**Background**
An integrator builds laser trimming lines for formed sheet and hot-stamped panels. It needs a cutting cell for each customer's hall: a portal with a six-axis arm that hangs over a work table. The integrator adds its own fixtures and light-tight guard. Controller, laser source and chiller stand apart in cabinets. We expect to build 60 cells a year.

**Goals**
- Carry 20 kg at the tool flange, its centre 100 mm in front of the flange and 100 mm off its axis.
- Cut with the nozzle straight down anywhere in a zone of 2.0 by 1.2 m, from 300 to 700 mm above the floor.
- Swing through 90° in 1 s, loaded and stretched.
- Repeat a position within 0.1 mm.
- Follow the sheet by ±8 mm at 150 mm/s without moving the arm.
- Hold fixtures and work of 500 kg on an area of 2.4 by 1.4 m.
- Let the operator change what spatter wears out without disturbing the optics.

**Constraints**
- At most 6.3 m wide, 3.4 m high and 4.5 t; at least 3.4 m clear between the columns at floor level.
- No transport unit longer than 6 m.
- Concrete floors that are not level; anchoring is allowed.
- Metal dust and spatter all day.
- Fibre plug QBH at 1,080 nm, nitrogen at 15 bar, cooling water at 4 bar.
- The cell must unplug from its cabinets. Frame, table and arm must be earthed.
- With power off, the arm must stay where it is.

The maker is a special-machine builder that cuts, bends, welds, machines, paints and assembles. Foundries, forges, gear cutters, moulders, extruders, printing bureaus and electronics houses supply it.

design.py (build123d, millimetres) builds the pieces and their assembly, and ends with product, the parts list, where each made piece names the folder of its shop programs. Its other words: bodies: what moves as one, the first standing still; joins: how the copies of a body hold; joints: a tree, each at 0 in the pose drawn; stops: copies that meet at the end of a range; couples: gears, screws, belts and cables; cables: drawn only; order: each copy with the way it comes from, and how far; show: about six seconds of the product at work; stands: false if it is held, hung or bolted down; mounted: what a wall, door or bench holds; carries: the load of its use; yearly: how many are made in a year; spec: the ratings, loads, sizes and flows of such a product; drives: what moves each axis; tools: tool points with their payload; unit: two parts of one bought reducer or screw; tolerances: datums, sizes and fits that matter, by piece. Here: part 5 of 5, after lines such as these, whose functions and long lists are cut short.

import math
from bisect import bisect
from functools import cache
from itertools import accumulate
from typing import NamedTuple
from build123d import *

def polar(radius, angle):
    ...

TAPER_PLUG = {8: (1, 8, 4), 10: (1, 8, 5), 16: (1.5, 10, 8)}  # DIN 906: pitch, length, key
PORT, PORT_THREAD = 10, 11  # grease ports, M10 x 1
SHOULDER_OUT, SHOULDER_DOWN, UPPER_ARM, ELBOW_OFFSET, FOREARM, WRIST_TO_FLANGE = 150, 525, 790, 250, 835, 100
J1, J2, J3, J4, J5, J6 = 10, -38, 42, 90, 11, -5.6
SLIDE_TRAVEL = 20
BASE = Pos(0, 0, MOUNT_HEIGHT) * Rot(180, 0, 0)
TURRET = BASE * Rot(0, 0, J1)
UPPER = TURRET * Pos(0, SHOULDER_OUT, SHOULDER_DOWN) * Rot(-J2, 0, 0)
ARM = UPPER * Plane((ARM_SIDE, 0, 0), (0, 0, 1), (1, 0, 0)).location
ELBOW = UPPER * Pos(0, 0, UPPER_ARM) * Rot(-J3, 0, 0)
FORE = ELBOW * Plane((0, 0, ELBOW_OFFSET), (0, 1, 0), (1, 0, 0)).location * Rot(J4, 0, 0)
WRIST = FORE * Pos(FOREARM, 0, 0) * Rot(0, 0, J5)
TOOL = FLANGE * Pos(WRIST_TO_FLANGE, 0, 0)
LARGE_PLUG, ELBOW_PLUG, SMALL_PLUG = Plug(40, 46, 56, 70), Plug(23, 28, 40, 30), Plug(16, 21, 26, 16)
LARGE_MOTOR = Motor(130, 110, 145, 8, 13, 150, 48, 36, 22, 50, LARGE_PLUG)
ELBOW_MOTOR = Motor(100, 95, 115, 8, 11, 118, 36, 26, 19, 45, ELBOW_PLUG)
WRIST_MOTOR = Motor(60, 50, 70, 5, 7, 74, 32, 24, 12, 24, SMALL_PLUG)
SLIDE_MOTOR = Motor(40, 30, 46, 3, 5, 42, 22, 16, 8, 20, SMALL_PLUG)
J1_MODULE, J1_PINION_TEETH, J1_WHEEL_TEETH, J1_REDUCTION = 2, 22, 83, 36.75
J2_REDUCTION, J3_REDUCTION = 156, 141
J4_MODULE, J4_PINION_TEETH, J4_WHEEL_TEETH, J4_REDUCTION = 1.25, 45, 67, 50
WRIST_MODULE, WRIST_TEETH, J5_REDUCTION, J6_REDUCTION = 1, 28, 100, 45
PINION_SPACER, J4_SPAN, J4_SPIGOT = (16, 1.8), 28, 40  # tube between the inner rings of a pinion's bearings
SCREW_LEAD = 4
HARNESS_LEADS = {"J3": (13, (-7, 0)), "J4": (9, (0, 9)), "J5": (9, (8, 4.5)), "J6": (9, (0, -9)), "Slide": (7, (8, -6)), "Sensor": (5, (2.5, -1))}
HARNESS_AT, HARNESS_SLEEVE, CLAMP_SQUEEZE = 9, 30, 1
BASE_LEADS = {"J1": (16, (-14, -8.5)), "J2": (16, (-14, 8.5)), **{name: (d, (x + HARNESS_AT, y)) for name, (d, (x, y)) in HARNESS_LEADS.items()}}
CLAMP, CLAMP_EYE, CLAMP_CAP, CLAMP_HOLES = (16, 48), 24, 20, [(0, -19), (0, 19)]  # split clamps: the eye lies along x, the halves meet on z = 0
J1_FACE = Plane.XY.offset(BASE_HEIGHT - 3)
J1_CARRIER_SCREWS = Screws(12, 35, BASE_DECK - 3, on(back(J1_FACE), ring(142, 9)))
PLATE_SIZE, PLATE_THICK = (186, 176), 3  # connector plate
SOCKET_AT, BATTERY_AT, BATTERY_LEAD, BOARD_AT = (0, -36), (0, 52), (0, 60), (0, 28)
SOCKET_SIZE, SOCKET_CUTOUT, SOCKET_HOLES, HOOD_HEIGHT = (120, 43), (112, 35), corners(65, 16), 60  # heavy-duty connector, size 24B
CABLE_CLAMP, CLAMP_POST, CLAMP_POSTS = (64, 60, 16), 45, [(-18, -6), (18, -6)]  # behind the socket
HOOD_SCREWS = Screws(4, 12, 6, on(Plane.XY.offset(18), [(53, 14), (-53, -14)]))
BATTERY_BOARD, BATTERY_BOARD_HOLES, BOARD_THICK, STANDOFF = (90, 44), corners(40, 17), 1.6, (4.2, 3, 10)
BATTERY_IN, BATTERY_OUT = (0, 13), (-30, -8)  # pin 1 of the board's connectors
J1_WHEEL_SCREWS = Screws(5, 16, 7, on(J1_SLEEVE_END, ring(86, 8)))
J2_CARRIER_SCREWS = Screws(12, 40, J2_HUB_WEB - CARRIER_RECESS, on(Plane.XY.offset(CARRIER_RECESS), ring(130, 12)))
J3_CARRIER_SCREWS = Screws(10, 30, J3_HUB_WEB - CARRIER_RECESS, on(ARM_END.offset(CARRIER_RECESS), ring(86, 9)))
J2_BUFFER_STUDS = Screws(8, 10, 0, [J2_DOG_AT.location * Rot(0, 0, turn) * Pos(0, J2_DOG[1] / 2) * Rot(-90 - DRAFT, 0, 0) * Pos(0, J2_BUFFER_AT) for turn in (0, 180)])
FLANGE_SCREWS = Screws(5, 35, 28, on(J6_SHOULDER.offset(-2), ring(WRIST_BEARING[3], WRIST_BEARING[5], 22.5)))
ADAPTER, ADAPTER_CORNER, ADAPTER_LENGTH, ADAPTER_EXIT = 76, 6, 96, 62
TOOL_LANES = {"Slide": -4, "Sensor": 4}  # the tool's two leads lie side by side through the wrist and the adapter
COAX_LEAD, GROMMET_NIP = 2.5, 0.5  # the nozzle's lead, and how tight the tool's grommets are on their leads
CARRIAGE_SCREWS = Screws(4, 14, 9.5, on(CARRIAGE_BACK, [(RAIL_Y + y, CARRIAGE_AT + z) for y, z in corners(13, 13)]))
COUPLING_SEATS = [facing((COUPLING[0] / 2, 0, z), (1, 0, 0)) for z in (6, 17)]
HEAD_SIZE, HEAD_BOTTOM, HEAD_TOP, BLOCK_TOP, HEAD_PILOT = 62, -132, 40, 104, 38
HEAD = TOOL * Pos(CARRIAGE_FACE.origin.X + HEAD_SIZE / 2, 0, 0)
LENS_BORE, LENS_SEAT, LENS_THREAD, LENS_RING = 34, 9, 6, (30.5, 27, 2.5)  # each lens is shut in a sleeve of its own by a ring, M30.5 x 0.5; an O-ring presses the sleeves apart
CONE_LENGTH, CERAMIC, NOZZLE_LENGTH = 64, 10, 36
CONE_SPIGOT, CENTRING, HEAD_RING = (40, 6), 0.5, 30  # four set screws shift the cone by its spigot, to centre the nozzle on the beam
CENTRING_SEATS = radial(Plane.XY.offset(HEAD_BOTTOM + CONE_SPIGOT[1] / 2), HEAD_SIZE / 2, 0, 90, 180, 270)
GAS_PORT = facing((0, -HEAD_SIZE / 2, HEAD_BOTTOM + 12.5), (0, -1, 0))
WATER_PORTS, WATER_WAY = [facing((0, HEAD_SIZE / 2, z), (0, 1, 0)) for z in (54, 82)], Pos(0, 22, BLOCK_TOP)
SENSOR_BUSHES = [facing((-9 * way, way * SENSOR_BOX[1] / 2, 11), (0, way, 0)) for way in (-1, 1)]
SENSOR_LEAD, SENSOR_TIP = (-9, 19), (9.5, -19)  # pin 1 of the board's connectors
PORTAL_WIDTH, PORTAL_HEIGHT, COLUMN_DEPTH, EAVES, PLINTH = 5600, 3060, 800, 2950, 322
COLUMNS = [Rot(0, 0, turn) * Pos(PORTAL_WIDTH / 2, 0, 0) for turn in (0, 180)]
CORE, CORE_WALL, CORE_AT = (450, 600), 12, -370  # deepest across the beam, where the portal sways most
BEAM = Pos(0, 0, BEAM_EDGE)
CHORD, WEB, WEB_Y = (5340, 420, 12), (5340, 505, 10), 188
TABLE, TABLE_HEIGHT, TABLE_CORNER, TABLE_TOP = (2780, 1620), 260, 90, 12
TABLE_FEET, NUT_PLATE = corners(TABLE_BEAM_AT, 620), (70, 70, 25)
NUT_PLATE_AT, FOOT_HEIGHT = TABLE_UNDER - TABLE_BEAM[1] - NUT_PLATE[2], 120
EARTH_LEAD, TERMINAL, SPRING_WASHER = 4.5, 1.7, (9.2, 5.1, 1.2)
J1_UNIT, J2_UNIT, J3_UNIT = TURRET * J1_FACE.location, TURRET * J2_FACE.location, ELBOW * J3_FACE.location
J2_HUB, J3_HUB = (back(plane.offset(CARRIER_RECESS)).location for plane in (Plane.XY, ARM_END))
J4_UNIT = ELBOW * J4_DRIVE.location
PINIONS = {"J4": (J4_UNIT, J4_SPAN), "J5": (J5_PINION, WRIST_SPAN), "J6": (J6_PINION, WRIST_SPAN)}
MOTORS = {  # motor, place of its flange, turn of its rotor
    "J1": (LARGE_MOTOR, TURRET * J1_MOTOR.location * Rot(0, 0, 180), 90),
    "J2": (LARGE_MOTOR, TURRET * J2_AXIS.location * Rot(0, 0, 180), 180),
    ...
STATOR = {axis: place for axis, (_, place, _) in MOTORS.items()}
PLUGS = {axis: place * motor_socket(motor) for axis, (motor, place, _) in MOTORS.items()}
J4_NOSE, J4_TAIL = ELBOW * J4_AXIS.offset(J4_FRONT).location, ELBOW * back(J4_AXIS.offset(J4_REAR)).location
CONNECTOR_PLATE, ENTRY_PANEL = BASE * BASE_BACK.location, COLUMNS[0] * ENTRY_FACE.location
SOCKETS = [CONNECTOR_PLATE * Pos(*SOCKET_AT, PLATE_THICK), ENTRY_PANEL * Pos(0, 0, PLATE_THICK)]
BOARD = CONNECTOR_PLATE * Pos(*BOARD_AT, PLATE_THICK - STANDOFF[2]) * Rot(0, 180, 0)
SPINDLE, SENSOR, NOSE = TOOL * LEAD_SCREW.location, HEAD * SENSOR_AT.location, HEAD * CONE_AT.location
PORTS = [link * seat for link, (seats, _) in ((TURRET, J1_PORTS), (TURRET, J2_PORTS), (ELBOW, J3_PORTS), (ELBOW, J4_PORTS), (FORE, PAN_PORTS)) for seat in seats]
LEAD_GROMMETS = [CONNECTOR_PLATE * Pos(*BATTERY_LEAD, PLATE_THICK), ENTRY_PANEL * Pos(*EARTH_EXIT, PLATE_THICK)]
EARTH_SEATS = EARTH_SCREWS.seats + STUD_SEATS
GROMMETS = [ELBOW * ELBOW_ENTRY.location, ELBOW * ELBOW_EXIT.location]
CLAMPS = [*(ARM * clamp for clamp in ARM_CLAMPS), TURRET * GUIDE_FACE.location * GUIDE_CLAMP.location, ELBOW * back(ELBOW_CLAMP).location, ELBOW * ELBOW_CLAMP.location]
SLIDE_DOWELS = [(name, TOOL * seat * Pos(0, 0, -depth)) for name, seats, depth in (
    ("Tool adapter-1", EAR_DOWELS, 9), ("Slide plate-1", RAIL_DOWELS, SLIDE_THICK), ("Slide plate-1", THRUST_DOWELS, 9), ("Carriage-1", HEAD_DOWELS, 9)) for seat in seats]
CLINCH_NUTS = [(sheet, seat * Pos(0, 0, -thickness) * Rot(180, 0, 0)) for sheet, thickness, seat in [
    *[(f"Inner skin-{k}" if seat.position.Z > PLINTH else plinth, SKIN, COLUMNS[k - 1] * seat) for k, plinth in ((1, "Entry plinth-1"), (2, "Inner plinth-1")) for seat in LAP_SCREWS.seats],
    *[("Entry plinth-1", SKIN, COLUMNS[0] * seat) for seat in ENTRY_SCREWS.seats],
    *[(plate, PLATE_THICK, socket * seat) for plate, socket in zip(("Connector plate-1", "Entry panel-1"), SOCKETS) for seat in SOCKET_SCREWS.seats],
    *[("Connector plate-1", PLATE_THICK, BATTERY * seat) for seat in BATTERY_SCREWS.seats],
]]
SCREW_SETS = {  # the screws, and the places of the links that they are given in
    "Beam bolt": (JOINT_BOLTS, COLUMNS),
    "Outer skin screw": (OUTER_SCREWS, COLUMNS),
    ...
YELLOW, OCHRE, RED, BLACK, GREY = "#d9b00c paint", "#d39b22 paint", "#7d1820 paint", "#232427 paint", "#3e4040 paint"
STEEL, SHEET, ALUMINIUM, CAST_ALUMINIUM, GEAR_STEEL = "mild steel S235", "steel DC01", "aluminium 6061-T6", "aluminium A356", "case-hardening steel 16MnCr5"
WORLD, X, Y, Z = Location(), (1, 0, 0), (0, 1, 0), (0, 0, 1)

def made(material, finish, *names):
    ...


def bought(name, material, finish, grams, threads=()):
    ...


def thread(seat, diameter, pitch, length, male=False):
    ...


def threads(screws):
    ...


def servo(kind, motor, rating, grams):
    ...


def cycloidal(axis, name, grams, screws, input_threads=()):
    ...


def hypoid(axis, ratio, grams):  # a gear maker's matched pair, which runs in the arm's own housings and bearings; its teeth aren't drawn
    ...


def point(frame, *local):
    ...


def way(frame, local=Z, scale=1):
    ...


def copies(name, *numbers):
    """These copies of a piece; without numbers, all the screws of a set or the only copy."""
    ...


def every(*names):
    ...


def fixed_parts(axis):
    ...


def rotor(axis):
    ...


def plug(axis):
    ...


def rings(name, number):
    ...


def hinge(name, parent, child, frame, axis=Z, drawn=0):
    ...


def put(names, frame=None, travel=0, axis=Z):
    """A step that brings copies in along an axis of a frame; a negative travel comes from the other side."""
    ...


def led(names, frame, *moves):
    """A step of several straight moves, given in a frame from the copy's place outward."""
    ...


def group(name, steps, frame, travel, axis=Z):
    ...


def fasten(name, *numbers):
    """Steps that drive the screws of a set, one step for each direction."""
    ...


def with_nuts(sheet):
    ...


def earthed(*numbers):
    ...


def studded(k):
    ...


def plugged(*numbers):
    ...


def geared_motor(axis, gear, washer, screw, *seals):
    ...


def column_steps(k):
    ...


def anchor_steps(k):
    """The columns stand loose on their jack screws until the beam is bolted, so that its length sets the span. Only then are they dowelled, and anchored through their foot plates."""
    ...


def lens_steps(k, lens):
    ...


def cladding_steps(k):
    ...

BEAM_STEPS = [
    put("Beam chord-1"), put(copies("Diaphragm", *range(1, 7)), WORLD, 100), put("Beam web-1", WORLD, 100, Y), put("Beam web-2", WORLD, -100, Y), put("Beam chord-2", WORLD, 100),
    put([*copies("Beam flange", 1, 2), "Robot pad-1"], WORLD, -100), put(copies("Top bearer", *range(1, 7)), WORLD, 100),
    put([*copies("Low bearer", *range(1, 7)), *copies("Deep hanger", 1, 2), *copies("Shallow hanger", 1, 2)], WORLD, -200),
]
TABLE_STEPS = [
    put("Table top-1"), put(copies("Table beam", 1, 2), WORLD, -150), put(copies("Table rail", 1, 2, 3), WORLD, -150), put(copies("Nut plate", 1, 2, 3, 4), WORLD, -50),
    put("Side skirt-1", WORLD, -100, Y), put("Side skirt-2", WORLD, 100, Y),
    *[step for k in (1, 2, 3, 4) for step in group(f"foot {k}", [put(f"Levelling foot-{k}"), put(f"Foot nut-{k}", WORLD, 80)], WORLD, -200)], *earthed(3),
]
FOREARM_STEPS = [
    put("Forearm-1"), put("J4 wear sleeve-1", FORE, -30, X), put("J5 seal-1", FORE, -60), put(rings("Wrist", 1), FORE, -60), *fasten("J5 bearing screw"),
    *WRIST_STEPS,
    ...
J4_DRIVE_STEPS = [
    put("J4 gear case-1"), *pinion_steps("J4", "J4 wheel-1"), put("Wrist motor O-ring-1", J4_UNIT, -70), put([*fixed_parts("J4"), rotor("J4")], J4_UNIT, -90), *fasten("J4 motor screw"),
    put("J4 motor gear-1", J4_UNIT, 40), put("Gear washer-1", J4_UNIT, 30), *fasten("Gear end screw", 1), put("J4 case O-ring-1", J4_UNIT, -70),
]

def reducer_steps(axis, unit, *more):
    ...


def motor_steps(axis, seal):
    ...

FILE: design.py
ELBOW_STEPS = [
    put("Elbow housing-1"), *reducer_steps("J3", J3_UNIT), *motor_steps("J3", "Elbow motor O-ring-1"), put(rings("J4", 1), J4_NOSE, 60), *fasten("J4 bearing screw"),
    *group("J4 seal", [put("J4 seal ring-1"), put("J4 seal-1", J4_NOSE, -30), put("J4 front O-ring-1", J4_NOSE, -30)], J4_NOSE, 50), *fasten("J4 ring screw"),
    *group("forearm", FOREARM_STEPS, J4_NOSE, 80), put("J4 ring gear-1", J4_TAIL, 130), put("J4 cable tube-1", J4_TAIL, 130), *fasten("J4 gear screw"),
    *group("J4 drive", J4_DRIVE_STEPS, J4_UNIT, 230), put("J4 case lid-1", J4_UNIT, 60), *fasten("J4 case screw"), put(plug("J4"), PLUGS["J4"], 90),
    *group("J4 rear cover", [put("J4 rear cover-1"), put("Tube seal-1", J4_TAIL, -30), put("J4 rear O-ring-1", J4_TAIL, -30)], J4_TAIL, 50), *fasten("J4 cover screw"),
    put("Stop dog-1", ELBOW, 30, X), *fasten("Dog screw"), put("Buffer-1", ELBOW, 40, X), *[put(f"Harness clamp-{k}", ELBOW, -150, X) for k in (4, 5)], *fasten("Elbow clamp screw"),
    {**put("Elbow cover tape-1"), "in_place": "wound"}, put("Elbow cover-1", ELBOW, -200, X), *fasten("Elbow cover screw"), *[put(f"Grommet-{k}", seat, 20) for k, seat in enumerate(GROMMETS, 1)],
]
CONNECTOR_STEPS = [
    *with_nuts("Connector plate-1"), put(copies("Standoff", 1, 2, 3, 4), CONNECTOR_PLATE, 20), put("Lead grommet-1", CONNECTOR_PLATE, 20), *studded(1),
    put(["Socket-1", "Battery box-1"], CONNECTOR_PLATE, 40), *fasten("Socket screw", 1, 2, 3, 4), *fasten("Battery screw"), put("Battery board-1", BOARD, 20), *fasten("Battery board screw"),
    put(copies("Clamp post", 1, 2), CONNECTOR_PLATE, -30), *fasten("Post screw"), put("Cable clamp-1", CONNECTOR_PLATE, -30), *fasten("Cable clamp screw"),
]
ARM_STEPS = [
    put("Turret-1"), put("J1 stop pin-1", TURRET, -60), put("J1 seal-1", TURRET, -70), *reducer_steps("J1", J1_UNIT, put("J1 wheel-1", J1_UNIT, 30), *fasten("J1 wheel screw")),
    put("Base-1", BASE, -60), *fasten("J1 carrier screw"), *earthed(4),
    *group("J1 tube", [put("J1 cable tube-1"), put("J1 tube O-ring-1", BASE, 130)], BASE, -380), *fasten("J1 tube screw"),
    *geared_motor("J1", "J1 pinion-1", "Shaft washer-1", "J1 pinion screw-1", "Main motor O-ring-1"), *fasten("J1 motor screw"), put(plug("J1"), PLUGS["J1"], 30),
    *reducer_steps("J2", J2_UNIT), *motor_steps("J2", "Main motor O-ring-2"),
    put("Harness guide-1", TURRET, 120, X), *fasten("Guide screw"), put("Harness clamp-3", TURRET, 60), *fasten("Guide clamp screw"),
    *group("upper arm", [put("Upper arm-1"), *[put(f"J2 buffer-{k}", ARM * seat, 30) for k, seat in enumerate(J2_BUFFER_STUDS.seats, 1)]], ARM, 80), *fasten("J2 carrier screw"),
    *group("elbow", ELBOW_STEPS, ARM, -100), *fasten("J3 carrier screw"),
    *group("channel cover", [put("Channel cover-1"), put(copies("Harness clamp", 1, 2), ARM, -20), put(copies("Clamp cap", 1, 2), ARM, -20), *fasten("Clamp screw")], ARM, 70), *fasten("Channel screw"),
    {**put("Shoulder cover tape-1"), "in_place": "wound"}, put("Shoulder cover-1", TURRET, -260, X), *fasten("Shoulder cover screw"), *plugged(*range(1, len(PORTS) + 1)),
    *group("connector plate", CONNECTOR_STEPS, CONNECTOR_PLATE, 90), *fasten("Connector plate screw"), put("Plug hood-1", CONNECTOR_PLATE, 40), *fasten("Hood screw", 1, 2),
]
SPINDLE_STEPS = [
    put("Thrust block-1"), put(rings("Thrust", 1), TOOL, -30),
    *group("carriage", [put("Carriage-1"), put(["Ball screw-1", "Ball nut-1"], TOOL, 80), *fasten("Ball nut screw")], TOOL, -60),
    *[put(f"Thrust shim-{k}", TOOL, 60) for k in (1, 2, 3)], put(rings("Thrust", 2), TOOL, 60),
    put("Lock nut-1", TOOL, 60), put("Coupling-1", TOOL, 60), put([*fixed_parts("Slide"), rotor("Slide")], TOOL, 50), *fasten("Slide motor screw"),
    put(copies("Coupling screw", 1, 2), TOOL, 50, X),
]
SLIDE_STEPS = [
    put("Slide plate-1"), put(copies("Slide dowel", 3, 4, 5, 6), TOOL, 30, X), *fasten("Slide stop screw"), put(["Profile rail-1", "Rail block-1"], TOOL, 40, X), *fasten("Rail screw", 1, 3),
    {**fasten("Rail screw", 2)[0], "aside": {"Rail block-1": way(TOOL, Z, 40)}},
    *group("spindle", SPINDLE_STEPS, TOOL, 60, X), *fasten("Thrust block screw"), *fasten("Carriage screw"), put(plug("Slide"), TOOL, 30),
    put("Slide guard-1", TOOL, 80, X), *fasten("Slide guard screw"), put(copies("Slide dowel", 7, 8), TOOL, 30, X),
]
HEAD_STEPS = [
    put("Head body-1"), *lens_steps(1, "Focusing lens-1"), put("Head O-ring-1", HEAD, 80), *lens_steps(2, "Collimating lens-1"), put("Collimator block-1", HEAD, 60), *fasten("Collimator screw"),
    put("Water plug-1", HEAD, 70), put("Focus ring-1", HEAD, 30), put("Ring keeper-1", HEAD, 30), *fasten("Keeper screw"),
    *group("fibre tube", [put("Collimator tube-1"), put("Tube O-ring-1", HEAD, -20), put("Fibre socket-1", HEAD, 30)], HEAD, 60), *fasten("Focus key screw"), put("Focus clamp screw-1", HEAD, 50, X),
    put("Gas fitting-1", HEAD, -20, Y), put(copies("Water fitting", 1, 2), HEAD, 20, Y),
    *group("drawer", [put("Glass drawer-1"), put("Drawer gasket-1", HEAD, -60, X), put("Cover glass-1", HEAD, -20), put("Glass seal-1", HEAD, -20)], HEAD, 70, X), *fasten("Drawer screw"),
    put("Head O-ring-2", NOSE, 20), put("Nozzle cone-1", NOSE, 20), *[put(f"Centring screw-{k}", HEAD * seat, 30) for k, seat in enumerate(CENTRING_SEATS, 1)], *fasten("Cone screw"),
    put("Ceramic ring-1", NOSE, 20), put("Nozzle-1", NOSE, 20),
    put(copies("Board spacer", 1, 2), SENSOR, 30), put("Sensor board-1", SENSOR, 30), *fasten("Sensor board screw"),
    *group("sensor box", [put("Sensor box-1"), *[put(name, SENSOR * seat, 20) for name, seat in zip(every("Coax grommet", "Sensor grommet"), SENSOR_BUSHES)]], SENSOR, 40), *fasten("Sensor box screw"),
]


def station(body, frame, at, heading):
    return [body, point(frame, *at), way(frame, heading)]


def bundle(body, frame, at, heading, across=None):
    """A station of a bundle of leads; where a clamp or tube holds it, across says how it lies."""
    return (*station(body, frame, at, heading), across and way(frame, across))


def lane(route, spot):
    """One lead's way in a bundle that follows route."""
    stations, last, side = [], None, None
    for body, at, heading, across in route:
        heading = Vector(heading)
        side = Vector(across) if across else (side - (last + heading) * side.dot(heading) / (1 + last.dot(heading))).normalized()
        stations.append([body, [round(v, 2) for v in Vector(at) + side * spot[0] + heading.cross(side) * spot[1]], list(heading)])
        last = heading
    return stations


def cable(diameter, *stations):
    return {"d": diameter, "finish": "black rubber", "through": list(stations)}


def earth_lead(*stations, to):
    """Green and yellow, 6 mm2, ending in this earth terminal."""
    return {**cable(EARTH_LEAD, *stations, terminal(to, (-1, 0, 0))), "finish": "#8fae22 plastic"}


def terminal(number, heading):
    return station("frame", EARTH_SEATS[number - 1], (18, 0, 2.8), heading)


def into(axis, body):
    return station(body, PLUGS[axis], (0, 0, MOTORS[axis][0].plug.length), (0, 0, -1))


BASE_LOOP = [  # from the socket through its clamp, once round the inside of the base and down the tube: 0.9 m of loose leads share the twist of J1
    bundle("frame", SOCKETS[0], (0, 0, -12), (0, 0, -1), X), bundle("frame", CONNECTOR_PLATE, (*SOCKET_AT, -CLAMP_POST - CABLE_CLAMP[2]), (0, 0, -1)),
    bundle("frame", BASE, (42, -38, 66), (1, 0.8, -0.4)), bundle("frame", BASE, (74, 34, 44), (0, 1, -0.1)), bundle("frame", BASE, (0, 104, 40), (-1, 0, 0)),
    bundle("frame", BASE, (-78, 36, 56), (-0.1, -1, 0.3)), bundle("frame", BASE, (-46, -22, 112), (0.8, -0.2, 0.9)), bundle("frame", BASE, (0, 0, 212), Z),
    bundle("turret", TURRET, (-3, 0, 358), Z, X),
]
HARNESS = [  # in its sleeve, from the clamp on the turret to the clamp in the elbow
    bundle("turret", CLAMPS[2], (-2, 0, 0), X, (0, 0, -1)), bundle("turret", CLAMPS[2], (CLAMP[0] / 2, 0, 0), X),
    bundle("turret", TURRET, (165, 2, 364), (0.8, 0.3, -1)), bundle("turret", TURRET, (267, 60, 334), (1, 0.8, 0.5)), bundle("turret", TURRET, (314, 130, 430), (-0.1, 0.3, 1)),
    bundle("upper arm", ARM, (70, 2, 167), (1, -0.5, -0.5)), bundle("upper arm", CLAMPS[0], (-40, 0, 0), X), bundle("upper arm", CLAMPS[1], (16, 0, 0), X),
    bundle("upper arm", ARM, (700, 0, 128), (1, -0.4, 0.55)),
    bundle("elbow", ELBOW, (266, 85, 42), (0.1, 1, 1)), bundle("elbow", ELBOW, (227, 225, 89), (-1, 0.95, -0.15)), bundle("elbow", ELBOW, (111, 256, 100), (-1, -0.3, 0.1)),
    bundle("elbow", ELBOW, (-4, 204, 76), (-0.75, -0.8, -0.3)), bundle("elbow", GROMMETS[0], (0, 0, 4), (0, 0, -1)), bundle("elbow", CLAMPS[4], (CLAMP[0] / 2, 0, 0), X),
]
THROUGH_COVER = [*HARNESS, bundle("elbow", ELBOW, (-36, 0, 68), (0, -1, 0)), bundle("elbow", GROMMETS[1], (0, 0, -8), Z), bundle("elbow", GROMMETS[1], (0, 0, 6), Z)]
TO_FOREARM = [
    *THROUGH_COVER, bundle("elbow", ELBOW, (-96, -176, 130), (-0.3, -0.1, 1)), bundle("elbow", ELBOW, (-48, -142, 232), (0.8, 0.6, 0.45)),
    bundle("elbow", ELBOW, (0, -56, ELBOW_OFFSET), Y), bundle("forearm", FORE, (140, 0, 0), X, Y),
]
SLACK_COIL = (250, 480, 30, 2)  # from, to, radius, turns: in the forearm, it pays out 200 mm as J5 tilts and takes up the twist of J6


def lead(name, route, *stations):
    """From the base's socket along route, and on through stations of its own."""
    diameter, spot = BASE_LEADS[name]
    return cable(diameter, *lane(BASE_LOOP, spot), *(lane(route, HARNESS_LEADS[name][1]) if route else []), *stations)


def through_wrist(y):
    start, end, radius, turns = SLACK_COIL
    rise = (end - start) / (4 * turns)
    coil = [station("forearm", FORE, (start + k * rise + 2 * y, *polar(radius, 90 * k + 90)), (rise, *polar(radius * math.pi / 2, 90 * k + 180))) for k in range(4 * turns + 1)]
    return [
        *coil, station("forearm", FORE, (560, y - 12, 0), (1, 0.2, -0.1)), station("forearm", FORE, (630, y, 0), X), station("wrist", WRIST, (-70, y, 0), X),
        station("flange", TOOL, (ADAPTER_EXIT - 32, y, -8), X), station("flange", TOOL, (ADAPTER_EXIT, y, 24), Z), station("flange", TOOL, (ADAPTER_EXIT, y, 44), Z),
    ]


def trunk(diameter, shift, gland):
    """From the entry panel up the column and along the beam to the hood on the base; shift keeps the two trunks apart."""
    column, riser, run = COLUMNS[0], CORE[1] / 2 + 35, CHORD[1] / 2 + 17
    return cable(diameter, station("frame", SOCKETS[1], (shift / 2 - 10, 0, -12), (0, 0, -1)), station("frame", column, (-700, -70 - shift, 400), (0, 0.3, 1)),
                 station("frame", column, (-680, riser - 25, 900 + 2 * shift), (0.1, 0.4, 1)), station("frame", column, (shift - 480, riser, 1700), Z), station("frame", column, (shift - 480, riser, 2450), Z),
                 station("frame", column, (-690, run, 2620 + shift), (-1, 0, 0)), station("frame", BEAM, (360, run, 220 + shift), (-1, 0, 0)),
                 station("frame", BEAM, (200 - shift, run, 70), (0, 0, -1)), station("frame", BEAM, (200 - shift, run, 0), (0, 0, -1)),
                 station("frame", SOCKETS[0], (SOCKET_SIZE[0] / 2, 0, gland), (-1, 0, 0)))


def gearing(torque, peak, ratio, efficiency, limit=(math.inf, math.inf)):
    """Rated and peak torque at a joint, from its motor's, within what the reducer bears."""
    return {"rated": round(min(torque * ratio * efficiency, limit[0])), "peak": round(min(peak * ratio * efficiency, limit[1]))}


def drive(axis, rating, speed, **more):
    return {"joint": axis, "by": [fixed_parts(axis)[0], rotor(axis)], **rating, "speed": speed, "brake": True, **more}


TRIM_CUT = [
    (67, 14, -34, 23, 24, -22, 10, 0.9), (67, 20, -48, 33, 28, -34, -10, 0.5), (45, 25, -51, 30, 28, -31, -10, 0.6), (5, 15, -41, 9, 31, -10, -7, 0.8),
    (-43, 26, -52, 22, 36, -25, -7, 0.8), (-66, 23, -44, -2, 29, -3, -10, 0.6), (-107, 18, -47, 20, 41, -26, 0, 0.8), (-107, 10, -27, 11, 38, -11, 10, 0.4),
    (0, 0, 0, 0, 0, 0, 0, 1.1),
]

product = {
    "name": "Portal laser cutting cell with an inverted six-axis arm",
    "yearly": 60,
    "pieces": {
        **made(STEEL, GREY, "Foot plate", "Column core", "Gusset", "Outer rail", "Inner rail", "Cap plate", "Table beam", "Table rail", "Nut plate", "End skirt", "Side skirt"),
        **made(STEEL, OCHRE, "Beam flange", "Beam chord", "Beam web", "Diaphragm", "Robot pad", "Top bearer", "Low bearer", "Deep hanger", "Shallow hanger"),
        **made(STEEL, "#e0e0de paint", "Table top"),
        **made(SHEET, OCHRE, "Outer skin", "Column roof", "Beam skin", "Right belly", "Left belly"),
        **made(SHEET, RED, "Inner skin", "Outer plinth", "Inner plinth", "Entry plinth"),
        **made(SHEET, BLACK, "Entry panel", "Connector plate"),
        **made(SHEET, YELLOW, "Channel cover", "J4 case lid"),
        **made(SHEET, "#77787c paint", "Slide guard"),
        **made("structural steel S355", "blackened steel", "J1 stop pin", "Bearing retainer"),
        **made("cast iron", BLACK, "Base"),
        **made("ductile iron", YELLOW, "Turret", "Upper arm"),
        **made(CAST_ALUMINIUM, YELLOW, "Elbow housing", "Forearm", "Gear pan", "Wrist body", "Shoulder cover", "Elbow cover"),
        **made("PA12", "black plastic", "Forearm guard"),
        **made("acetal (POM)", "black plastic", "Harness clamp", "Lead bush"),
        **made("rubber NBR", "black rubber", "Grease dam", "Drawer gasket"),
        **made(GEAR_STEEL, "steel", "J1 wheel", "J1 pinion", "J4 motor gear", "J4 wheel", "Wrist gear"),
        **made("alloy steel 42CrMo4", "steel", "Cross shaft", "Cross sleeve", "Gear washer", "Shaft washer"),
        **made("steel C45", "blackened steel", "J1 cable tube", "J4 cable tube", "J6 cable tube", "Tool flange", "Mitre spacer", "Stop dog", "Short spacer", "Long spacer"),
        **made(ALUMINIUM, YELLOW, "J4 gear case", "J4 seal ring", "J4 rear cover", "Harness guide"),
        **made(ALUMINIUM, BLACK, "J6 seal ring"),
        **made(ALUMINIUM, "#85868b paint", "Tool adapter"),
        **made(ALUMINIUM, "aluminium", "Pinion block", "Motor plate", "Slide plate", "Thrust block", "Carriage", "Head body", "Collimator block", "Collimator tube", "Focus ring", "Lens sleeve", "Glass drawer", "Sensor box",
               "Ring keeper", "Clamp cap"),
        **made("stainless steel 303", "stainless steel", "Nozzle cone"),
        "Nozzle": {"folder": "nozzle", "material": "copper", "finish": "chrome", "threads": [thread(WORLD, 12, 1, 6, True)]},
        **made("FR4", "green plastic", "Battery board", "Sensor board"),
        **servo("Main", LARGE_MOTOR, "200 V 3 kW, 10 N m", 12000),
        **servo("Elbow", ELBOW_MOTOR, "200 V 1.3 kW, 4.2 N m", 6000),
        **servo("Wrist", WRIST_MOTOR, "200 V 400 W, 1.3 N m", 1700),
        **servo("Slide", SLIDE_MOTOR, "200 V 100 W, 0.32 N m", 600),
        **cycloidal("J1", "hollow cycloidal reducer 250 x 82 with main bearings and seal, 36.75 to 1, 980 N m, heavy bearing version for a tilting moment of 3900 N m", (10500, 6500, 2200), J1_CARRIER_SCREWS.within(J1_FACE.location), threads(J1_WHEEL_SCREWS.within(J1_FACE.location))),
        **cycloidal("J2", "cycloidal reducer 238 x 78 with main bearings and seal, 156 to 1, 1400 N m", (6800, 10500, 800), J2_CARRIER_SCREWS.within(J2_HUB)),
        **cycloidal("J3", "cycloidal reducer 170 x 62 with main bearings and seal, 141 to 1, 500 N m", (3000, 3800, 400), J3_CARRIER_SCREWS.within(J3_HUB)),
        **hypoid("J4", J4_REDUCTION, (1450, 85)), **hypoid("J5", J5_REDUCTION, (400, 190)), **hypoid("J6", J6_REDUCTION, (790, 190)),
        "Driving mitre gear": bought("hardened mitre gear, ground and lapped with its mate, module 2.5, 32 teeth, bore 24 with two keyways", "steel", "ground steel", 360),
        "Hollow mitre gear": bought("hardened mitre gear, ground and lapped with its mate, module 2.5, 32 teeth, bore 55", "steel", "ground steel", 510, threads(FLANGE_SCREWS.within(Plane.YZ.location))),
        **{f"{name} bearing {side}": bought(f"bolted crossed roller bearing {size}, inner ring with through holes", "bearing steel", "ground steel", grams)
           for name, size, masses in (("J4", "80 x 165 x 22", (1480, 1120)), ("Wrist", "55 x 120 x 15", (630, 370))) for side, grams in zip(("outer", "inner"), masses)},
        **{f"{name} bearing {side}": bought(kind, "bearing steel", "ground steel", grams) for name, kind, masses in (
            ("Pinion", "angular contact ball bearing 7201 B, 12 x 32 x 10, 40 degrees, matched for preloaded pairs", (25, 11)),
            ("Cross", "tapered roller bearing 32005 X, 25 x 47 x 15", (78, 34)),
            ("Thrust", "angular contact ball bearing 708 A, 8 x 22 x 7, 30 degrees, sealed", (8, 4))) for side, grams in zip(("outer", "inner"), masses)},
        **{f"Tail bearing {side}": {"bought": "BEARING 6001"} for side in ("outer", "inner")},

        **{f"{name} seal": bought(f"rotary shaft seal {size}, type A, NBR", "rubber NBR", "black rubber", grams)
           for name, size, grams in (("J1", "65 x 85 x 10", 35), ("J4", "110 x 130 x 12", 65), ("J5", "80 x 95 x 8", 28), ("J6", "90 x 110 x 8", 40), ("Tube", "55 x 70 x 8", 20))},
        **{f"{name} O-ring": {"bought": f"ORING {size}x2", "material": "rubber NBR"} for name, size in (
            ("J1", 196), ("J1 tube", 68), ("J2", 186), ("J3", 128), ("J4 front", 168), ("J4 rear", 132), ("J4 case", J4_SPIGOT), ("Main motor", 106), ("Elbow motor", 91), ("Wrist motor", 50), ("Head", HEAD_RING), ("Tube", 26))},
        "J4 wear sleeve": bought("hardened shaft wear sleeve 110 x 13", "stainless steel 304", "stainless steel", 10),
        "J5 wear sleeve": bought("hardened shaft wear sleeve 80 x 11", "stainless steel 304", "stainless steel", 6),
        **{name: {"bought": f"{screws.standard} M{screws.size}x{screws.length}"} for name, (screws, _) in SCREW_SETS.items()},
        "Anchor": bought("foundation anchor bolt M24", "steel", "zinc steel", 220),  # it goes on 300 mm into the floor
        "Table anchor": bought("foundation anchor bolt M12", "steel", "zinc steel", 24),  # it goes on 60 mm into the floor
        "Beam dowel": {"bought": "ISO2338 16x45"},
        "Base dowel": {"bought": "ISO2338 12x30"},
        **{name: {"bought": "ISO2338 6x16"} for name in ("Dowel", "Slide dowel")},
        "Lock nut": {"bought": "ISO4035 M8x1"},
        "Foot nut": {"bought": "ISO4032 M20"},
        "Clinch nut": {"bought": "CLINCH M4"},
        "Standoff": {"bought": "STANDOFF M3x10"},
        "Earth stud": {"bought": "STUD M5x12"},
        "Earth nut": {"bought": "ISO4032 M5"},
        "Earth terminal": bought("crimp cable lug for 6 mm2, ring for M5", "copper, tinned", "tin", 2.2),
        "Earth washer": bought("spring lock washer M5, DIN 127 B, 5.1 x 9.2 x 1.2", "zinc steel", "zinc steel", 0.4),
        "Pinion shim": bought("shim ring 12 x 18 x 0.5, steel, DIN 988", "steel", "steel", 0.6),
        "Bearing shim": bought("shim ring 22 x 32 x 0.5, steel, DIN 988", "steel", "steel", 1.7),
        "Thrust shim": bought("shim ring 8 x 14 x 1, steel, DIN 988", "steel", "steel", 0.8),
        "Pinion key": bought("parallel key DIN 6885 A 4 x 4 x 10", "steel C45", "steel", 1.2),
        "Cross key": bought("parallel key DIN 6885 AB 8 x 7 x 18", "steel C45", "steel", 7.5),
        "Levelling foot": bought("levelling foot M20 x 80, steel base 80 with anchor tab, 20 kN", "steel", "zinc steel", 1100, [thread(Pos(0, 0, FOOT_HEIGHT), 20, 2.5, 80, True)]),
        "Socket": bought("heavy-duty modular connector 24B, bulkhead socket, 500 V, six modules: 9 x 40 A, 20 x 16 A, 50 signal contacts", "aluminium", "black paint", 290, threads(HOOD_SCREWS)),
        "Plug hood": bought("heavy-duty modular connector 24B, keyed plug in a high hood with two side glands, 500 V 40 A", "aluminium", "black paint", 480),
        **{name: bought(f"keyed hybrid servo plug M{size.thread}, 630 V {size.amps} A, power, earth, brake and encoder", "brass", "nickel", grams, [thread(WORLD, size.thread, 1, 7, True)])
           for name, size, grams in (("Main motor plug", LARGE_PLUG, 380), ("Elbow motor plug", ELBOW_PLUG, 120), ("Motor plug", SMALL_PLUG, 45))},
        "Battery box": bought("encoder battery box with 6 V primary cells and leads", "ABS", "black plastic", 130),
        "Board spacer": bought("spacer sleeve 3.2 x 6 x 3", "brass", "brass", 0.5),
        "Grommet": bought("slit rubber grommet for a 36 mm hole, bore 30, 5 mm panel", "rubber CR", "black rubber", 5),
        "Lead grommet": bought("snap-in rubber grommet for a 12 mm hole, bore 5, 3 mm panel", "rubber CR", "black rubber", 1.3),
        "Sensor grommet": bought("rubber grommet for an 8 mm hole, bore 4.5, 9 mm wall", "rubber CR", "black rubber", 0.7),
        "Coax grommet": bought("rubber grommet for an 8 mm hole, bore 2, 9 mm wall", "rubber CR", "black rubber", 0.9),
        "Adapter grommet": bought("slit two-way strain-relief grommet for a 28 mm hole, for leads of 7 and 5", "rubber CR", "black rubber", 12),
        "Cable clamp": bought("split cable clamp frame 64 x 60 x 16, screwed shut on slit rubber inserts, eight ways", "PA6", "black plastic", 60),
        "Clamp post": bought("hexagon spacer M5 x 45, threaded through", "steel", "zinc steel", 13, [thread(Pos(0, 0, CLAMP_POST), 5, 0.8, CLAMP_POST)]),
        **{f"{name} cover tape": bought("self-adhesive closed-cell foam sealing tape 14 x 3", "foam", "black rubber", 5) for name in ("Shoulder", "Elbow")},
        "J2 buffer": bought("polyurethane stop buffer 40 x 32, 90 Shore A, on a steel plate with stud M8", "TPU", "black rubber", 65, [thread(WORLD, 8, 1.25, J2_BUFFER_STUDS.length, True)]),
        "Buffer": bought("polyurethane buffer sleeve 32 x 56 x 24, 90 Shore A", "TPU", "black rubber", 48),
        **{name: bought(f"taper screw plug DIN906 M{size}x{pitch}, hexagon socket {key}", material, finish, grams, [thread(WORLD, size, pitch, length, True)])
           for name, size, material, finish, grams in (("Grease plug", PORT, STEEL, "blackened steel", 3.9), ("Wrist plug", 16, STEEL, "blackened steel", 12.3), ("Water plug", 8, "stainless steel 304", "stainless steel", 2.5))
           for pitch, length, key in [TAPER_PLUG[size]]},
        "Gas fitting": bought("all-metal push-in fitting M10x1, 8 mm tube, straight, 20 bar", "brass", "nickel", 18, [thread(WORLD, 10, 1, 7, True)]),
        "Water fitting": bought("push-in fitting M6, 6 mm tube, straight, 10 bar", "stainless steel 304", "stainless steel", 11, [thread(WORLD, 6, 1, 5, True)]),
        "Profile rail": bought("profile rail guide 15 x 160 with one block", "steel", "ground steel", 230),
        "Rail block": bought("profile rail guide 15 x 160 with one block", "steel", "ground steel", 180, threads(CARRIAGE_SCREWS)),
        "Ball screw": bought("ball screw 12 x 4 with flanged nut, end turned to 8 with a flat", "steel", "ground steel", 110, [thread(Pos(0, 0, 73), 8, 1, 8, True)]),
        "Ball nut": bought("ball screw 12 x 4 with flanged nut, end turned to 8 with a flat", "steel", "ground steel", 120),
        "Coupling": bought("set-screw shaft coupling 19 x 23, bores 8 and 8", "steel", "blackened steel", 40, [thread(seat, 4, 0.7, 5.5) for seat in COUPLING_SEATS]),
        "Coupling screw": {"bought": "ISO4026 M4x5"},
        "Focus clamp screw": {"bought": "ISO4026 M5x12"},
        "Centring screw": {"bought": "ISO4026 M3x10"},
        "Lens ring": bought("lens retaining ring M30.5 x 0.5, slotted", "aluminium", "black paint", 1, [thread(Pos(0, 0, LENS_RING[2]), LENS_RING[0], 0.5, LENS_RING[2], True)]),
        "Glass seal": bought("cover glass face seal ring 24 x 32 x 3.5, FKM with a PTFE sliding face, 25 bar", "rubber FKM", "white plastic", 2.4),
        "Focusing lens": bought("fused silica lens 30 mm, f 150, coated for 1080 nm", "glass", "clear", 8),
        "Collimating lens": bought("fused silica lens 30 mm, f 100, coated for 1080 nm", "glass", "clear", 8),
        "Cover glass": bought("fused silica cover glass 30 x 5, 25 bar", "glass", "clear", 8),
        "Fibre socket": bought("QBH fibre receptacle, M24 x 1.5", "stainless steel 304", "stainless steel", 380, [thread(WORLD, 24, 1.5, 12, True)]),
        "Ceramic ring": bought("ceramic nozzle holder M16 x 1 to M12 x 1 with sensing contact", "ceramic", "white plastic", 11, [thread(WORLD, 16, 1, 8, True), thread(Pos(0, 0, CERAMIC), 12, 1, 8)]),
    },
    "bodies": {
        "frame": ["Base-1"],
        "turret": [*every("Turret", "J1 reducer case", "J1 O-ring", "J1 seal", "J1 case screw", "J1 motor screw", "J2 reducer case", "J2 O-ring", "J2 case screw", "J2 motor screw", "J1 stop pin",
                          "Shoulder cover", "Shoulder cover screw", "Shoulder cover tape", "Harness guide", "Guide screw", "Guide clamp screw"), "Harness clamp-3",
                   *fixed_parts("J1"), *fixed_parts("J2"), plug("J1"), plug("J2"), *copies("Main motor O-ring", 1, 2), *copies("Grease plug", 1, 2, 3, 4)],
        "upper arm": [*every("Upper arm", "J2 reducer carrier", "J3 reducer carrier", "J2 carrier screw", "J3 carrier screw",
                             "Channel cover", "Channel screw", "Clamp screw"), *copies("Harness clamp", 1, 2), *copies("Clamp cap", 1, 2), *copies("J2 buffer", 1, 2)],
        "elbow": [*every("Elbow housing", "Elbow cover", "Elbow cover screw", "J3 reducer case", "J3 O-ring", "J3 case screw", "J3 motor screw", "Elbow motor O-ring", "J4 gear case", "J4 case lid", "J4 case screw",
                         "J4 motor screw", "J4 bearing outer", "J4 bearing screw", "J4 seal ring", "J4 seal", "J4 ring screw", "J4 rear cover", "J4 cover screw", "Tube seal",
                         "J4 front O-ring", "J4 rear O-ring", "J4 case O-ring", "Wrist motor O-ring", "Stop dog", "Dog screw", "Buffer", "Elbow clamp screw", "Elbow cover tape"), *copies("Harness clamp", 4, 5),
                  *fixed_parts("J3"), *fixed_parts("J4"), plug("J3"), plug("J4"), *copies("Grommet", 1, 2), *copies("Pinion bearing outer", 1, 2), *copies("Grease plug", 5, 6, 7, 8)],
        "forearm": [*every("Forearm", "Gear pan", "Pan screw", "Forearm guard", "Mouth screw", "J4 bearing inner", "J4 ring gear", "J4 cable tube", "J4 gear screw", "Pinion block", "Block screw", "Motor plate",
                           "Motor plate screw", "Wrist motor screw", "Wrist bearing outer", "J5 bearing screw", "J5 seal", "J4 wear sleeve", "Grease dam", "Bearing retainer", "Retainer screw"),
                    *copies("Tail bearing outer", 1, 2), *copies("Bearing shim", 1, 2), *copies("Grease plug", 9, 10),
                    *fixed_parts("J5"), *fixed_parts("J6"), plug("J5"), plug("J6"), *copies("Dowel", 1, 2, 3, 4), *copies("Pinion bearing outer", 3, 4, 5, 6), *copies("Wrist motor O-ring", 2, 3)],
        "wrist": [*every("Wrist body", "Wrist bearing inner", "J5 ring gear", "J5 gear screw", "J5 wear sleeve", "Wrist plug", "J6 bearing screw", "J6 seal ring", "J6 seal", "J6 ring screw", "Cross sleeve"),
                  "Wrist bearing outer-2", "Tube seal-2", *copies("Cross bearing outer", 1, 2)],
        "flange": [*every("Tool flange", "J6 cable tube", "Hollow mitre gear", "Mitre spacer", "Flange screw", "Tool adapter", "Adapter grommet", "Adapter screw", "Slide plate", "Slide plate screw", "Profile rail", "Rail screw",
                          "Slide stop screw", "Thrust block", "Thrust block screw", "Slide motor screw", "Slide guard", "Slide guard screw", "Lead bush"),
                   "Wrist bearing inner-2", "Dowel-5", *fixed_parts("Slide"), plug("Slide"), *copies("Slide dowel", *range(1, 7)), *copies("Thrust bearing outer", 1, 2)],
        # The focus ring with its tube, the nozzle's centring, the glass drawer and the table's feet are set by hand and then screwed tight; they stand here as fixed
        "head": [*every("Carriage", "Rail block", "Carriage screw", "Ball nut", "Ball nut screw", "Head body", "Head screw", "Focusing lens", "Collimator block", "Collimator screw", "Collimating lens",
                        "Collimator tube", "Focus ring", "Focus clamp screw", "Fibre socket", "Water plug", "Gas fitting", "Glass drawer", "Cover glass", "Drawer screw", "Nozzle cone", "Cone screw",
                        "Ceramic ring", "Nozzle", "Sensor board", "Sensor board screw", "Sensor box", "Sensor box screw", "Sensor grommet", "Coax grommet",
                        "Ring keeper", "Keeper screw", "Focus key screw", "Tube O-ring", "Glass seal", "Drawer gasket"),
                 *copies("Lens ring", 1, 2), *copies("Centring screw", 1, 2, 3, 4), *copies("Slide dowel", 7, 8),
                 *copies("Lens sleeve", 1, 2), *copies("Head O-ring", 1, 2), *copies("Water fitting", 1, 2), *copies("Board spacer", 1, 2)],
        "J1 input": every("J1 reducer input", "J1 wheel", "J1 wheel screw"),
        "J1 rotor": [rotor("J1"), *every("J1 pinion", "Shaft washer", "J1 pinion screw")],
        "J2 rotor": [rotor("J2"), "J2 reducer input-1"],
        "J3 rotor": [rotor("J3"), "J3 reducer input-1"],
        **{f"{axis} rotor": [rotor(axis), gear, f"Gear washer-{k}", f"Gear end screw-{k}"] for k, (axis, gear) in enumerate(zip(PINIONS, ("J4 motor gear-1", "Wrist gear-1", "Wrist gear-2")), 1)},
        **{f"{axis} pinion": [f"{axis} hypoid pinion-1", gear, *more, f"Pinion shim-{k}", f"Pinion key-{k}", f"Gear washer-{k + 3}", f"Gear end screw-{k + 3}", *copies("Pinion bearing inner", 2 * k - 1, 2 * k)]
           for k, (axis, gear, *more) in enumerate((("J4", "J4 wheel-1", "Short spacer-1"), ("J5", "Wrist gear-3", "Long spacer-1", "Tail bearing inner-1"),
                                                    ("J6", "Wrist gear-4", "Long spacer-2", "Tail bearing inner-2")), 1)},
        "cross shaft": [*every("Cross shaft", "J6 ring gear", "Driving mitre gear", "Cross shaft screw"), *copies("Shaft washer", 2, 3), *copies("Cross key", 1, 2, 3, 4), *copies("Cross bearing inner", 1, 2)],
        "Slide rotor": [rotor("Slide"), *every("Ball screw", "Lock nut", "Coupling"), *copies("Coupling screw", 1, 2), *copies("Thrust bearing inner", 1, 2), *copies("Thrust shim", 1, 2, 3)],
    },
    # The bolted flat joints of gear rooms that have no O-ring (J4 lid, motor plate, pinion block, pan, J6 seal ring, the bearings' inner rings) get flange sealant
    "joins": [  # MAG welds: fillets on the frame, corner seams on roofs and skirts
        *[[f"{name}-{k}", f"Column core-{k}", "weld"] for k in (1, 2) for name in ("Foot plate", "Cap plate")],
        *[[f"Gusset-{n}", f"{name}-{(n + 7) // 8}", "weld"] for n in range(1, 17) for name in ("Foot plate", "Column core")],
        *[[f"{side} rail-{n}", f"{name}-{(n + 1) // 2}", "weld"] for n in range(1, 5) for side in ("Outer", "Inner") for name in ("Foot plate", "Cap plate")],
        *[[f"Column roof-{k}", f"Outer skin-{k}", "weld"] for k in (1, 2)],
        *[[f"Beam web-{k}", f"Beam chord-{n}", "weld"] for k in (1, 2) for n in (1, 2)],
        *[[f"Diaphragm-{n}", other, "weld"] for n in range(1, 7) for other in ("Beam chord-1", "Beam web-1", "Beam web-2")],
        *[[name, "Beam chord-1", "weld"] for name in ("Robot pad-1", *copies("Beam flange", 1, 2), *copies("Low bearer", *range(1, 7)), *copies("Deep hanger", 1, 2), *copies("Shallow hanger", 1, 2))],
        *[[name, "Beam chord-2", "weld"] for name in copies("Top bearer", *range(1, 7))],
        *[[name, "Table top-1", "weld"] for name in (*copies("Table beam", 1, 2), *copies("Table rail", 1, 2, 3), *copies("Side skirt", 1, 2))],
        *[[f"Table rail-{n}", f"Table beam-{k}", "weld"] for n in (1, 2, 3) for k in (1, 2)],
        *[[f"Nut plate-{n}", f"Table beam-{k}", "weld"] for n, k in enumerate((1, 2, 2, 1), 1)],
        *[[f"Beam dowel-{n}", f"Cap plate-{(n + 1) // 2}", "press"] for n in range(1, 5)],
        *[[name, "Robot pad-1", "press"] for name in copies("Base dowel", 1, 2)],
        *[[f"Dowel-{n}", f"{name}-1", "press"] for n, name in enumerate(("Forearm", "Forearm", "Pinion block", "Pinion block", "Tool flange"), 1)],
        *[[seal, f"{seat}-1", "press"] for seal, seat in (("J1 seal-1", "Turret"), ("J4 seal-1", "J4 seal ring"), ("Tube seal-1", "J4 rear cover"), ("J5 seal-1", "Forearm"), ("J6 seal-1", "J6 seal ring"), ("Tube seal-2", "Wrist body"))],
        *[[f"Clinch nut-{k}", sheet, "press"] for k, (sheet, _) in enumerate(CLINCH_NUTS, 1)],
        *[[name, "Connector plate-1", "press"] for name in ("Earth stud-1", *copies("Standoff", 1, 2, 3, 4))],
        ["Earth stud-2", "Entry panel-1", "press"],
        ["J4 wear sleeve-1", "Forearm-1", "press"],
        ["J5 wear sleeve-1", "Wrist body-1", "press"],
        ["Buffer-1", "Stop dog-1", "press"],
        ["J6 cable tube-1", "Tool flange-1", "press"],
        ["Lead bush-1", "J6 cable tube-1", "press"],
        ["Adapter grommet-1", "Tool adapter-1", "press"],
        ["J1 stop pin-1", "Turret-1", "press"],
        ["Glass seal-1", "Glass drawer-1", "press"],
        *[[gear, "Cross shaft-1", "press"] for gear in ("J6 ring gear-1", "Driving mitre gear-1")],
        *[[f"Slide dowel-{k}", name, "press"] for k, (name, _) in enumerate(SLIDE_DOWELS, 1)],
        ["Grease dam-1", "Pinion block-1", "glue"],
        ["Shoulder cover tape-1", "Turret-1", "glue"],
        ["Elbow cover tape-1", "Elbow housing-1", "glue"],
    ],
    "joints": [  # the ranges are the controller's; J1, J2 and J3 have a mechanical stop beyond each end
        hinge("J1", "frame", "turret", TURRET, Z, J1),
        hinge("J2", "turret", "upper arm", UPPER, (-1, 0, 0), J2),
        hinge("J3", "upper arm", "elbow", ELBOW, (-1, 0, 0), J3),
        hinge("J4", "elbow", "forearm", FORE, X, J4),
        hinge("J5", "forearm", "wrist", WRIST, Z, J5),
        hinge("J6", "wrist", "flange", TOOL, X, J6),
        {"name": "Slide", "type": "slide", "on": "flange", "moves": "head", "at": point(SPINDLE), "axis": way(TOOL), "range": [-SLIDE_TRAVEL / 2, SLIDE_TRAVEL / 2]},
        hinge("J1 input", "turret", "J1 input", J1_UNIT),
        hinge("cross shaft", "wrist", "cross shaft", WRIST),
        *[hinge(f"{axis} pinion", body, f"{axis} pinion", PINIONS[axis][0]) for axis, body in zip(PINIONS, ("elbow", "forearm", "forearm"))],
        *[hinge(f"{axis} rotor", body, f"{axis} rotor", STATOR[axis]) for axis, body in zip(MOTORS, ("turret", "turret", "elbow", "elbow", "forearm", "forearm", "flange"))],
    ],
    "stops": [{"joint": "Slide", "at": side * SLIDE_TRAVEL / 2, "between": ["Carriage-1", f"Slide stop screw-{k}"]} for k, side in ((1, -1), (2, 1))],
    "couples": [
        {"follows": "J1 input", "drive": "J1", "ratio": -J1_REDUCTION, "between": ["J1 reducer input-1", "J1 reducer carrier-1"], "unit": True},
        {"follows": "J1 rotor", "drive": "J1 input", "ratio": J1_WHEEL_TEETH / J1_PINION_TEETH, "between": ["J1 pinion-1", "J1 wheel-1"]},
        {"follows": "J2 rotor", "drive": "J2", "ratio": -J2_REDUCTION, "between": ["J2 reducer input-1", "J2 reducer carrier-1"], "unit": True},
        {"follows": "J3 rotor", "drive": "J3", "ratio": J3_REDUCTION, "between": ["J3 reducer input-1", "J3 reducer carrier-1"], "unit": True},
        {"follows": "J4 pinion", "drive": "J4", "ratio": J4_REDUCTION, "between": ["J4 hypoid pinion-1", "J4 ring gear-1"], "unit": True},
        {"follows": "J4 rotor", "drive": "J4 pinion", "ratio": -J4_WHEEL_TEETH / J4_PINION_TEETH, "between": ["J4 motor gear-1", "J4 wheel-1"]},
        {"follows": "J5 pinion", "drive": "J5", "ratio": J5_REDUCTION, "between": ["J5 hypoid pinion-1", "J5 ring gear-1"], "unit": True},
        {"follows": "J5 rotor", "drive": "J5 pinion", "ratio": 1, "between": ["Wrist gear-1", "Wrist gear-3"]},
        {"follows": "cross shaft", "drive": "J6", "ratio": 1, "between": ["Driving mitre gear-1", "Hollow mitre gear-1"]},
        {"follows": "J6 pinion", "drive": "cross shaft", "ratio": J6_REDUCTION, "between": ["J6 hypoid pinion-1", "J6 ring gear-1"], "unit": True},  # it turns with J5 too
        {"follows": "J6 rotor", "drive": "J6 pinion", "ratio": 1, "between": ["Wrist gear-2", "Wrist gear-4"]},
        {"follows": "Slide rotor", "drive": "Slide", "ratio": 360 / SCREW_LEAD, "between": ["Ball screw-1", "Ball nut-1"], "unit": True},
    ],
    "drives": [
        drive("J1", gearing(10, 28, J1_REDUCTION * J1_WHEEL_TEETH / J1_PINION_TEETH, 0.8, (980, 2450)), 195),
        drive("J2", gearing(10, 28, J2_REDUCTION, 0.85, (1400, 3500)), 175),
        drive("J3", gearing(4.2, 12, J3_REDUCTION, 0.85, (500, 1250)), 180),
        drive("J4", gearing(1.3, 3.8, J4_REDUCTION * J4_WHEEL_TEETH / J4_PINION_TEETH, 0.65), 360),
        drive("J5", gearing(1.3, 3.8, J5_REDUCTION, 0.6, (math.inf, 171)), 270),  # the amplifier holds the peak, for the pinion's bearings
        drive("J6", gearing(1.3, 3.8, J6_REDUCTION, 0.62), 550, **{"with": "J5"}),
        drive("Slide", gearing(0.32, 0.95, 2000 * math.pi / SCREW_LEAD, 0.9), 200),
    ],
    "tools": [{"on": "Tool flange-1", "at": point(TOOL), "payload_kg": 20}],
    # The controller's cabinet (380 V, three phases) stands apart and plugs in at the entry panel. From it, in a power trunk and a signal trunk to the base's socket:
    #   motor power, 200 V three-phase from seven servo amplifiers: J1 and J2 12 A (34 A peak), J3 6 A (17 A), J4 to J6 2.6 A (8 A, but J5 held at 6 A), slide 0.9 A (2.7 A), and earth;
    #   brakes, 24 V 4 A in all from the brake outputs: 1 A on J1 and J2, 0.7 A on J3, 0.3 A on the others;
    #   encoders, 5 V 1.4 A in all with a serial pair each; the battery box keeps them at 6 V through the battery board;
    #   gap sensor, 12 V 20 mA from the height controller to the sensor board, whose readings go back in the same lead; a coaxial lead with a driven screen goes on to the nozzle.
    # Each motor has one hybrid torsion lead for power, brake and encoder: J1 and J2 4 x 4 mm2 with 70 A plugs, J3 4 x 1.5 mm2 with a 30 A plug, the others 4 x 0.5 mm2 with 16 A plugs.
    # The two-channel stop circuit in the cabinet opens the amplifiers' contactors, drops the brakes and blocks the laser.
    # Every rail is fused in the cabinet, and the battery on its board. Earth goes from the sockets to screws of their own on portal, table and base, to a stud on each socket's plate, and in each hybrid lead to its motor and link.
    # The fibre and the gas and water hoses come with the laser source and its chiller, and the light-tight guard with the site: they are left off
    "cables": [
        trunk(28, 0, 60),
        trunk(18, 40, 31),
        {**cable(HARNESS_SLEEVE, station("turret", CLAMPS[2], (-CLAMP[0] / 2, 0, 0), X), *lane(HARNESS, (0, 0))[1:]), "finish": "#3a3a3e plastic"},  # padded sleeve round the six leads of the harness
        lead("J1", [], into("J1", "turret")),
        lead("J2", [], station("turret", TURRET, (-46, 11, 414), (-1, 0.3, 0.75)), *[station("turret", TURRET, (-84, y, 435), Y) for y in (70, 100)], into("J2", "turret")),
        lead("J3", HARNESS, station("elbow", ELBOW, (-43, 43, 66), (0, -1, 0)), into("J3", "elbow")),
        lead("J4", THROUGH_COVER, station("elbow", ELBOW, (16, -146, 104), (0.8, 0.1, 0.7)), station("elbow", ELBOW, (84, -70, 168), (0.3, 1, 0.2)),
             station("elbow", ELBOW, (97, -4, 162), (0, 1, -0.6)), into("J4", "elbow")),
        lead("J5", TO_FOREARM, station("forearm", FORE, (270, 16, -52), (1, 0.1, -0.3)), into("J5", "forearm")),
        lead("J6", TO_FOREARM, station("forearm", FORE, (270, -16, -52), (1, -0.1, -0.3)), into("J6", "forearm")),
        lead("Slide", TO_FOREARM, *through_wrist(TOOL_LANES["Slide"]), station("flange", TOOL, (ADAPTER_EXIT - 6, -19, 196), Z), station("flange", TOOL, (98, -19, 240), X), into("Slide", "flange")),
        lead("Sensor", TO_FOREARM, *through_wrist(TOOL_LANES["Sensor"]), station("flange", TOOL, (96, 58, 92), (1, 0.3, 0)), station("head", SENSOR, (-9, 60, 11), (0, -1, 0)),
             station("head", SENSOR * SENSOR_BUSHES[1], (0, 0, -8), (0, 0, -1)), station("head", SENSOR, (*SENSOR_LEAD, 9), (0, -1, -0.5))),
        cable(COAX_LEAD, station("head", SENSOR, (*SENSOR_TIP, 9), (0, -1, 0.5)), station("head", SENSOR * SENSOR_BUSHES[0], (0, 0, -8), Z),
              station("head", SENSOR, (9, -50, 11), (0, -1, 0)), station("head", HEAD, (0, 10, HEAD_BOTTOM - CONE_LENGTH - CERAMIC / 2), (0, -1, 0))),
        cable(3, station("frame", CONNECTOR_PLATE, (*BATTERY_LEAD, PLATE_THICK + 3), (0, 0, -1)), station("frame", CONNECTOR_PLATE, (*BATTERY_LEAD, -9), (0, 0, -1)),
              station("frame", BOARD, (0, 22.5, 11.5), (0, -1, 0)), station("frame", BOARD, (*BATTERY_IN, BOARD_THICK), (0, 0, -1))),
        cable(5, station("frame", BOARD, (*BATTERY_OUT, BOARD_THICK), Z), station("frame", BOARD, (-33, -34, 30), (0, -1, 0)), station("frame", SOCKETS[0], (36, 4, -12), Z)),
        earth_lead(station("frame", SOCKETS[1], (30, -8, -12), (0, 0, -1)), to=1),
        earth_lead(terminal(2, X), station("frame", LEAD_GROMMETS[1], (0, 0, -8), Z), station("frame", LEAD_GROMMETS[1], (0, 0, 4), Z),
                   *[station("frame", WORLD, (x, y, EARTH_LEAD / 2), heading) for x, y, heading in ((1760, 160, Y), (1400, 900, (-1, 0, 0)), (1080, TABLE[1] / 2, (0, -1, 0)))],  # in under the rear arch
                   station("frame", WORLD, (1200, 200, 40), (0.5, -1, 0.1)), to=3),
        earth_lead(station("frame", SOCKETS[0], (-34, 8, -12), (0, 0, -1)), to=4),
        earth_lead(station("frame", SOCKETS[0], (44, -12, -12), (0, 0, -1)), station("frame", SOCKETS[0], (56, 4, -28), (0.6, 1, 0.3)), to=5),
        earth_lead(station("frame", SOCKETS[1], (34, 4, -12), (0, 0, -1)), station("frame", SOCKETS[1], (62, -30, -40), X), to=6),
    ],
    "order": [  # the leads are pulled in before the covers go on, and the gear rooms are greased before they are shut
        *column_steps(1), *column_steps(2), *earthed(1, 2), *group("beam", BEAM_STEPS, WORLD, 900), *fasten("Beam bolt"), *anchor_steps(1), *anchor_steps(2),
        put(copies("Base dowel", 1, 2), BASE, 50), *group("arm", ARM_STEPS, BASE, 250),
        *[led(copies("Base bolt", *pair), BASE, (0, 0, 60), (0, side * 900, 0)) for pair, side in (((1, 2), 1), ((3, 4), -1))],
        put("Dowel-5", TOOL, 30, X), put("Tool adapter-1", TOOL, 40, X), *fasten("Adapter screw"), put("Adapter grommet-1", TOOL, 30), put(copies("Slide dowel", 1, 2), TOOL, 30, X),
        *group("tool", [*SLIDE_STEPS, *group("head", HEAD_STEPS, TOOL, 60, X), *fasten("Head screw")], TOOL, 60, X), *fasten("Slide plate screw"),
        *cladding_steps(1), *cladding_steps(2),
        *group("entry panel", [*with_nuts("Entry panel-1"), put("Lead grommet-2", ENTRY_PANEL, 20), *studded(2)], ENTRY_PANEL, 50), *fasten("Entry panel screw"),
        put("Socket-2", ENTRY_PANEL, 50), *fasten("Socket screw", 5, 6, 7, 8), put("Plug hood-2", ENTRY_PANEL, 50), *fasten("Hood screw", 3, 4),
        put("Beam skin-1", WORLD, -500, Y), put("Beam skin-2", WORLD, 500, Y), *fasten("Beam skin screw"),
        *[led(f"{name} belly-1", WORLD, (0, 0, -30), (-24 * hand, 0, -190), (0, 900, 0)) for name, hand in (("Right", 1), ("Left", -1))], *fasten("Belly screw"),
        *group("table", TABLE_STEPS, WORLD, -2000, Y), *[led(f"Table anchor-{k}", WORLD, (0, 0, 30), (math.copysign(200, x), 0, 0)) for k, (x, _) in enumerate(TABLE_FEET, 1)],
        put("End skirt-1", WORLD, 200, X), put("End skirt-2", WORLD, -200, X), *fasten("Skirt screw"),
    ],
    "show": [{"move": dict(zip(MOTORS, pose)), "seconds": seconds} for *pose, seconds in TRIM_CUT],
    "tolerances": {"together": [["Cap plate", "Beam flange"]]},
    "stands": False,
    "mounted": [*copies("Foot plate", 1, 2), *copies("Anchor", *range(1, 17)), *copies("Levelling foot", 1, 2, 3, 4), *copies("Table anchor", 1, 2, 3, 4)],
    "carries": [{"on": ["Table top-1"], "newtons": 5000}],
    "spec": {
        "size": [PORTAL_WIDTH + 40, None, PORTAL_HEIGHT],
        "grams": 3_850_000,  # 250 kg for the arm, plus an estimate: head 7 kg, clad portal 3,000 kg, table 600 kg
        "flows": [
            {"of": "water", "bar": 4, "in": point(HEAD * WATER_PORTS[0], 0, 0, 15), "out": point(HEAD * WATER_PORTS[1], 0, 0, 15), "bore": 2.5},
            {"of": "nitrogen", "bar": 15, "in": point(HEAD * GAS_PORT, 0, 0, 15), "out": point(NOSE, 0, 0, CONE_LENGTH + CERAMIC + NOZZLE_LENGTH - 1), "bore": 1.8},
        ],
    },
}
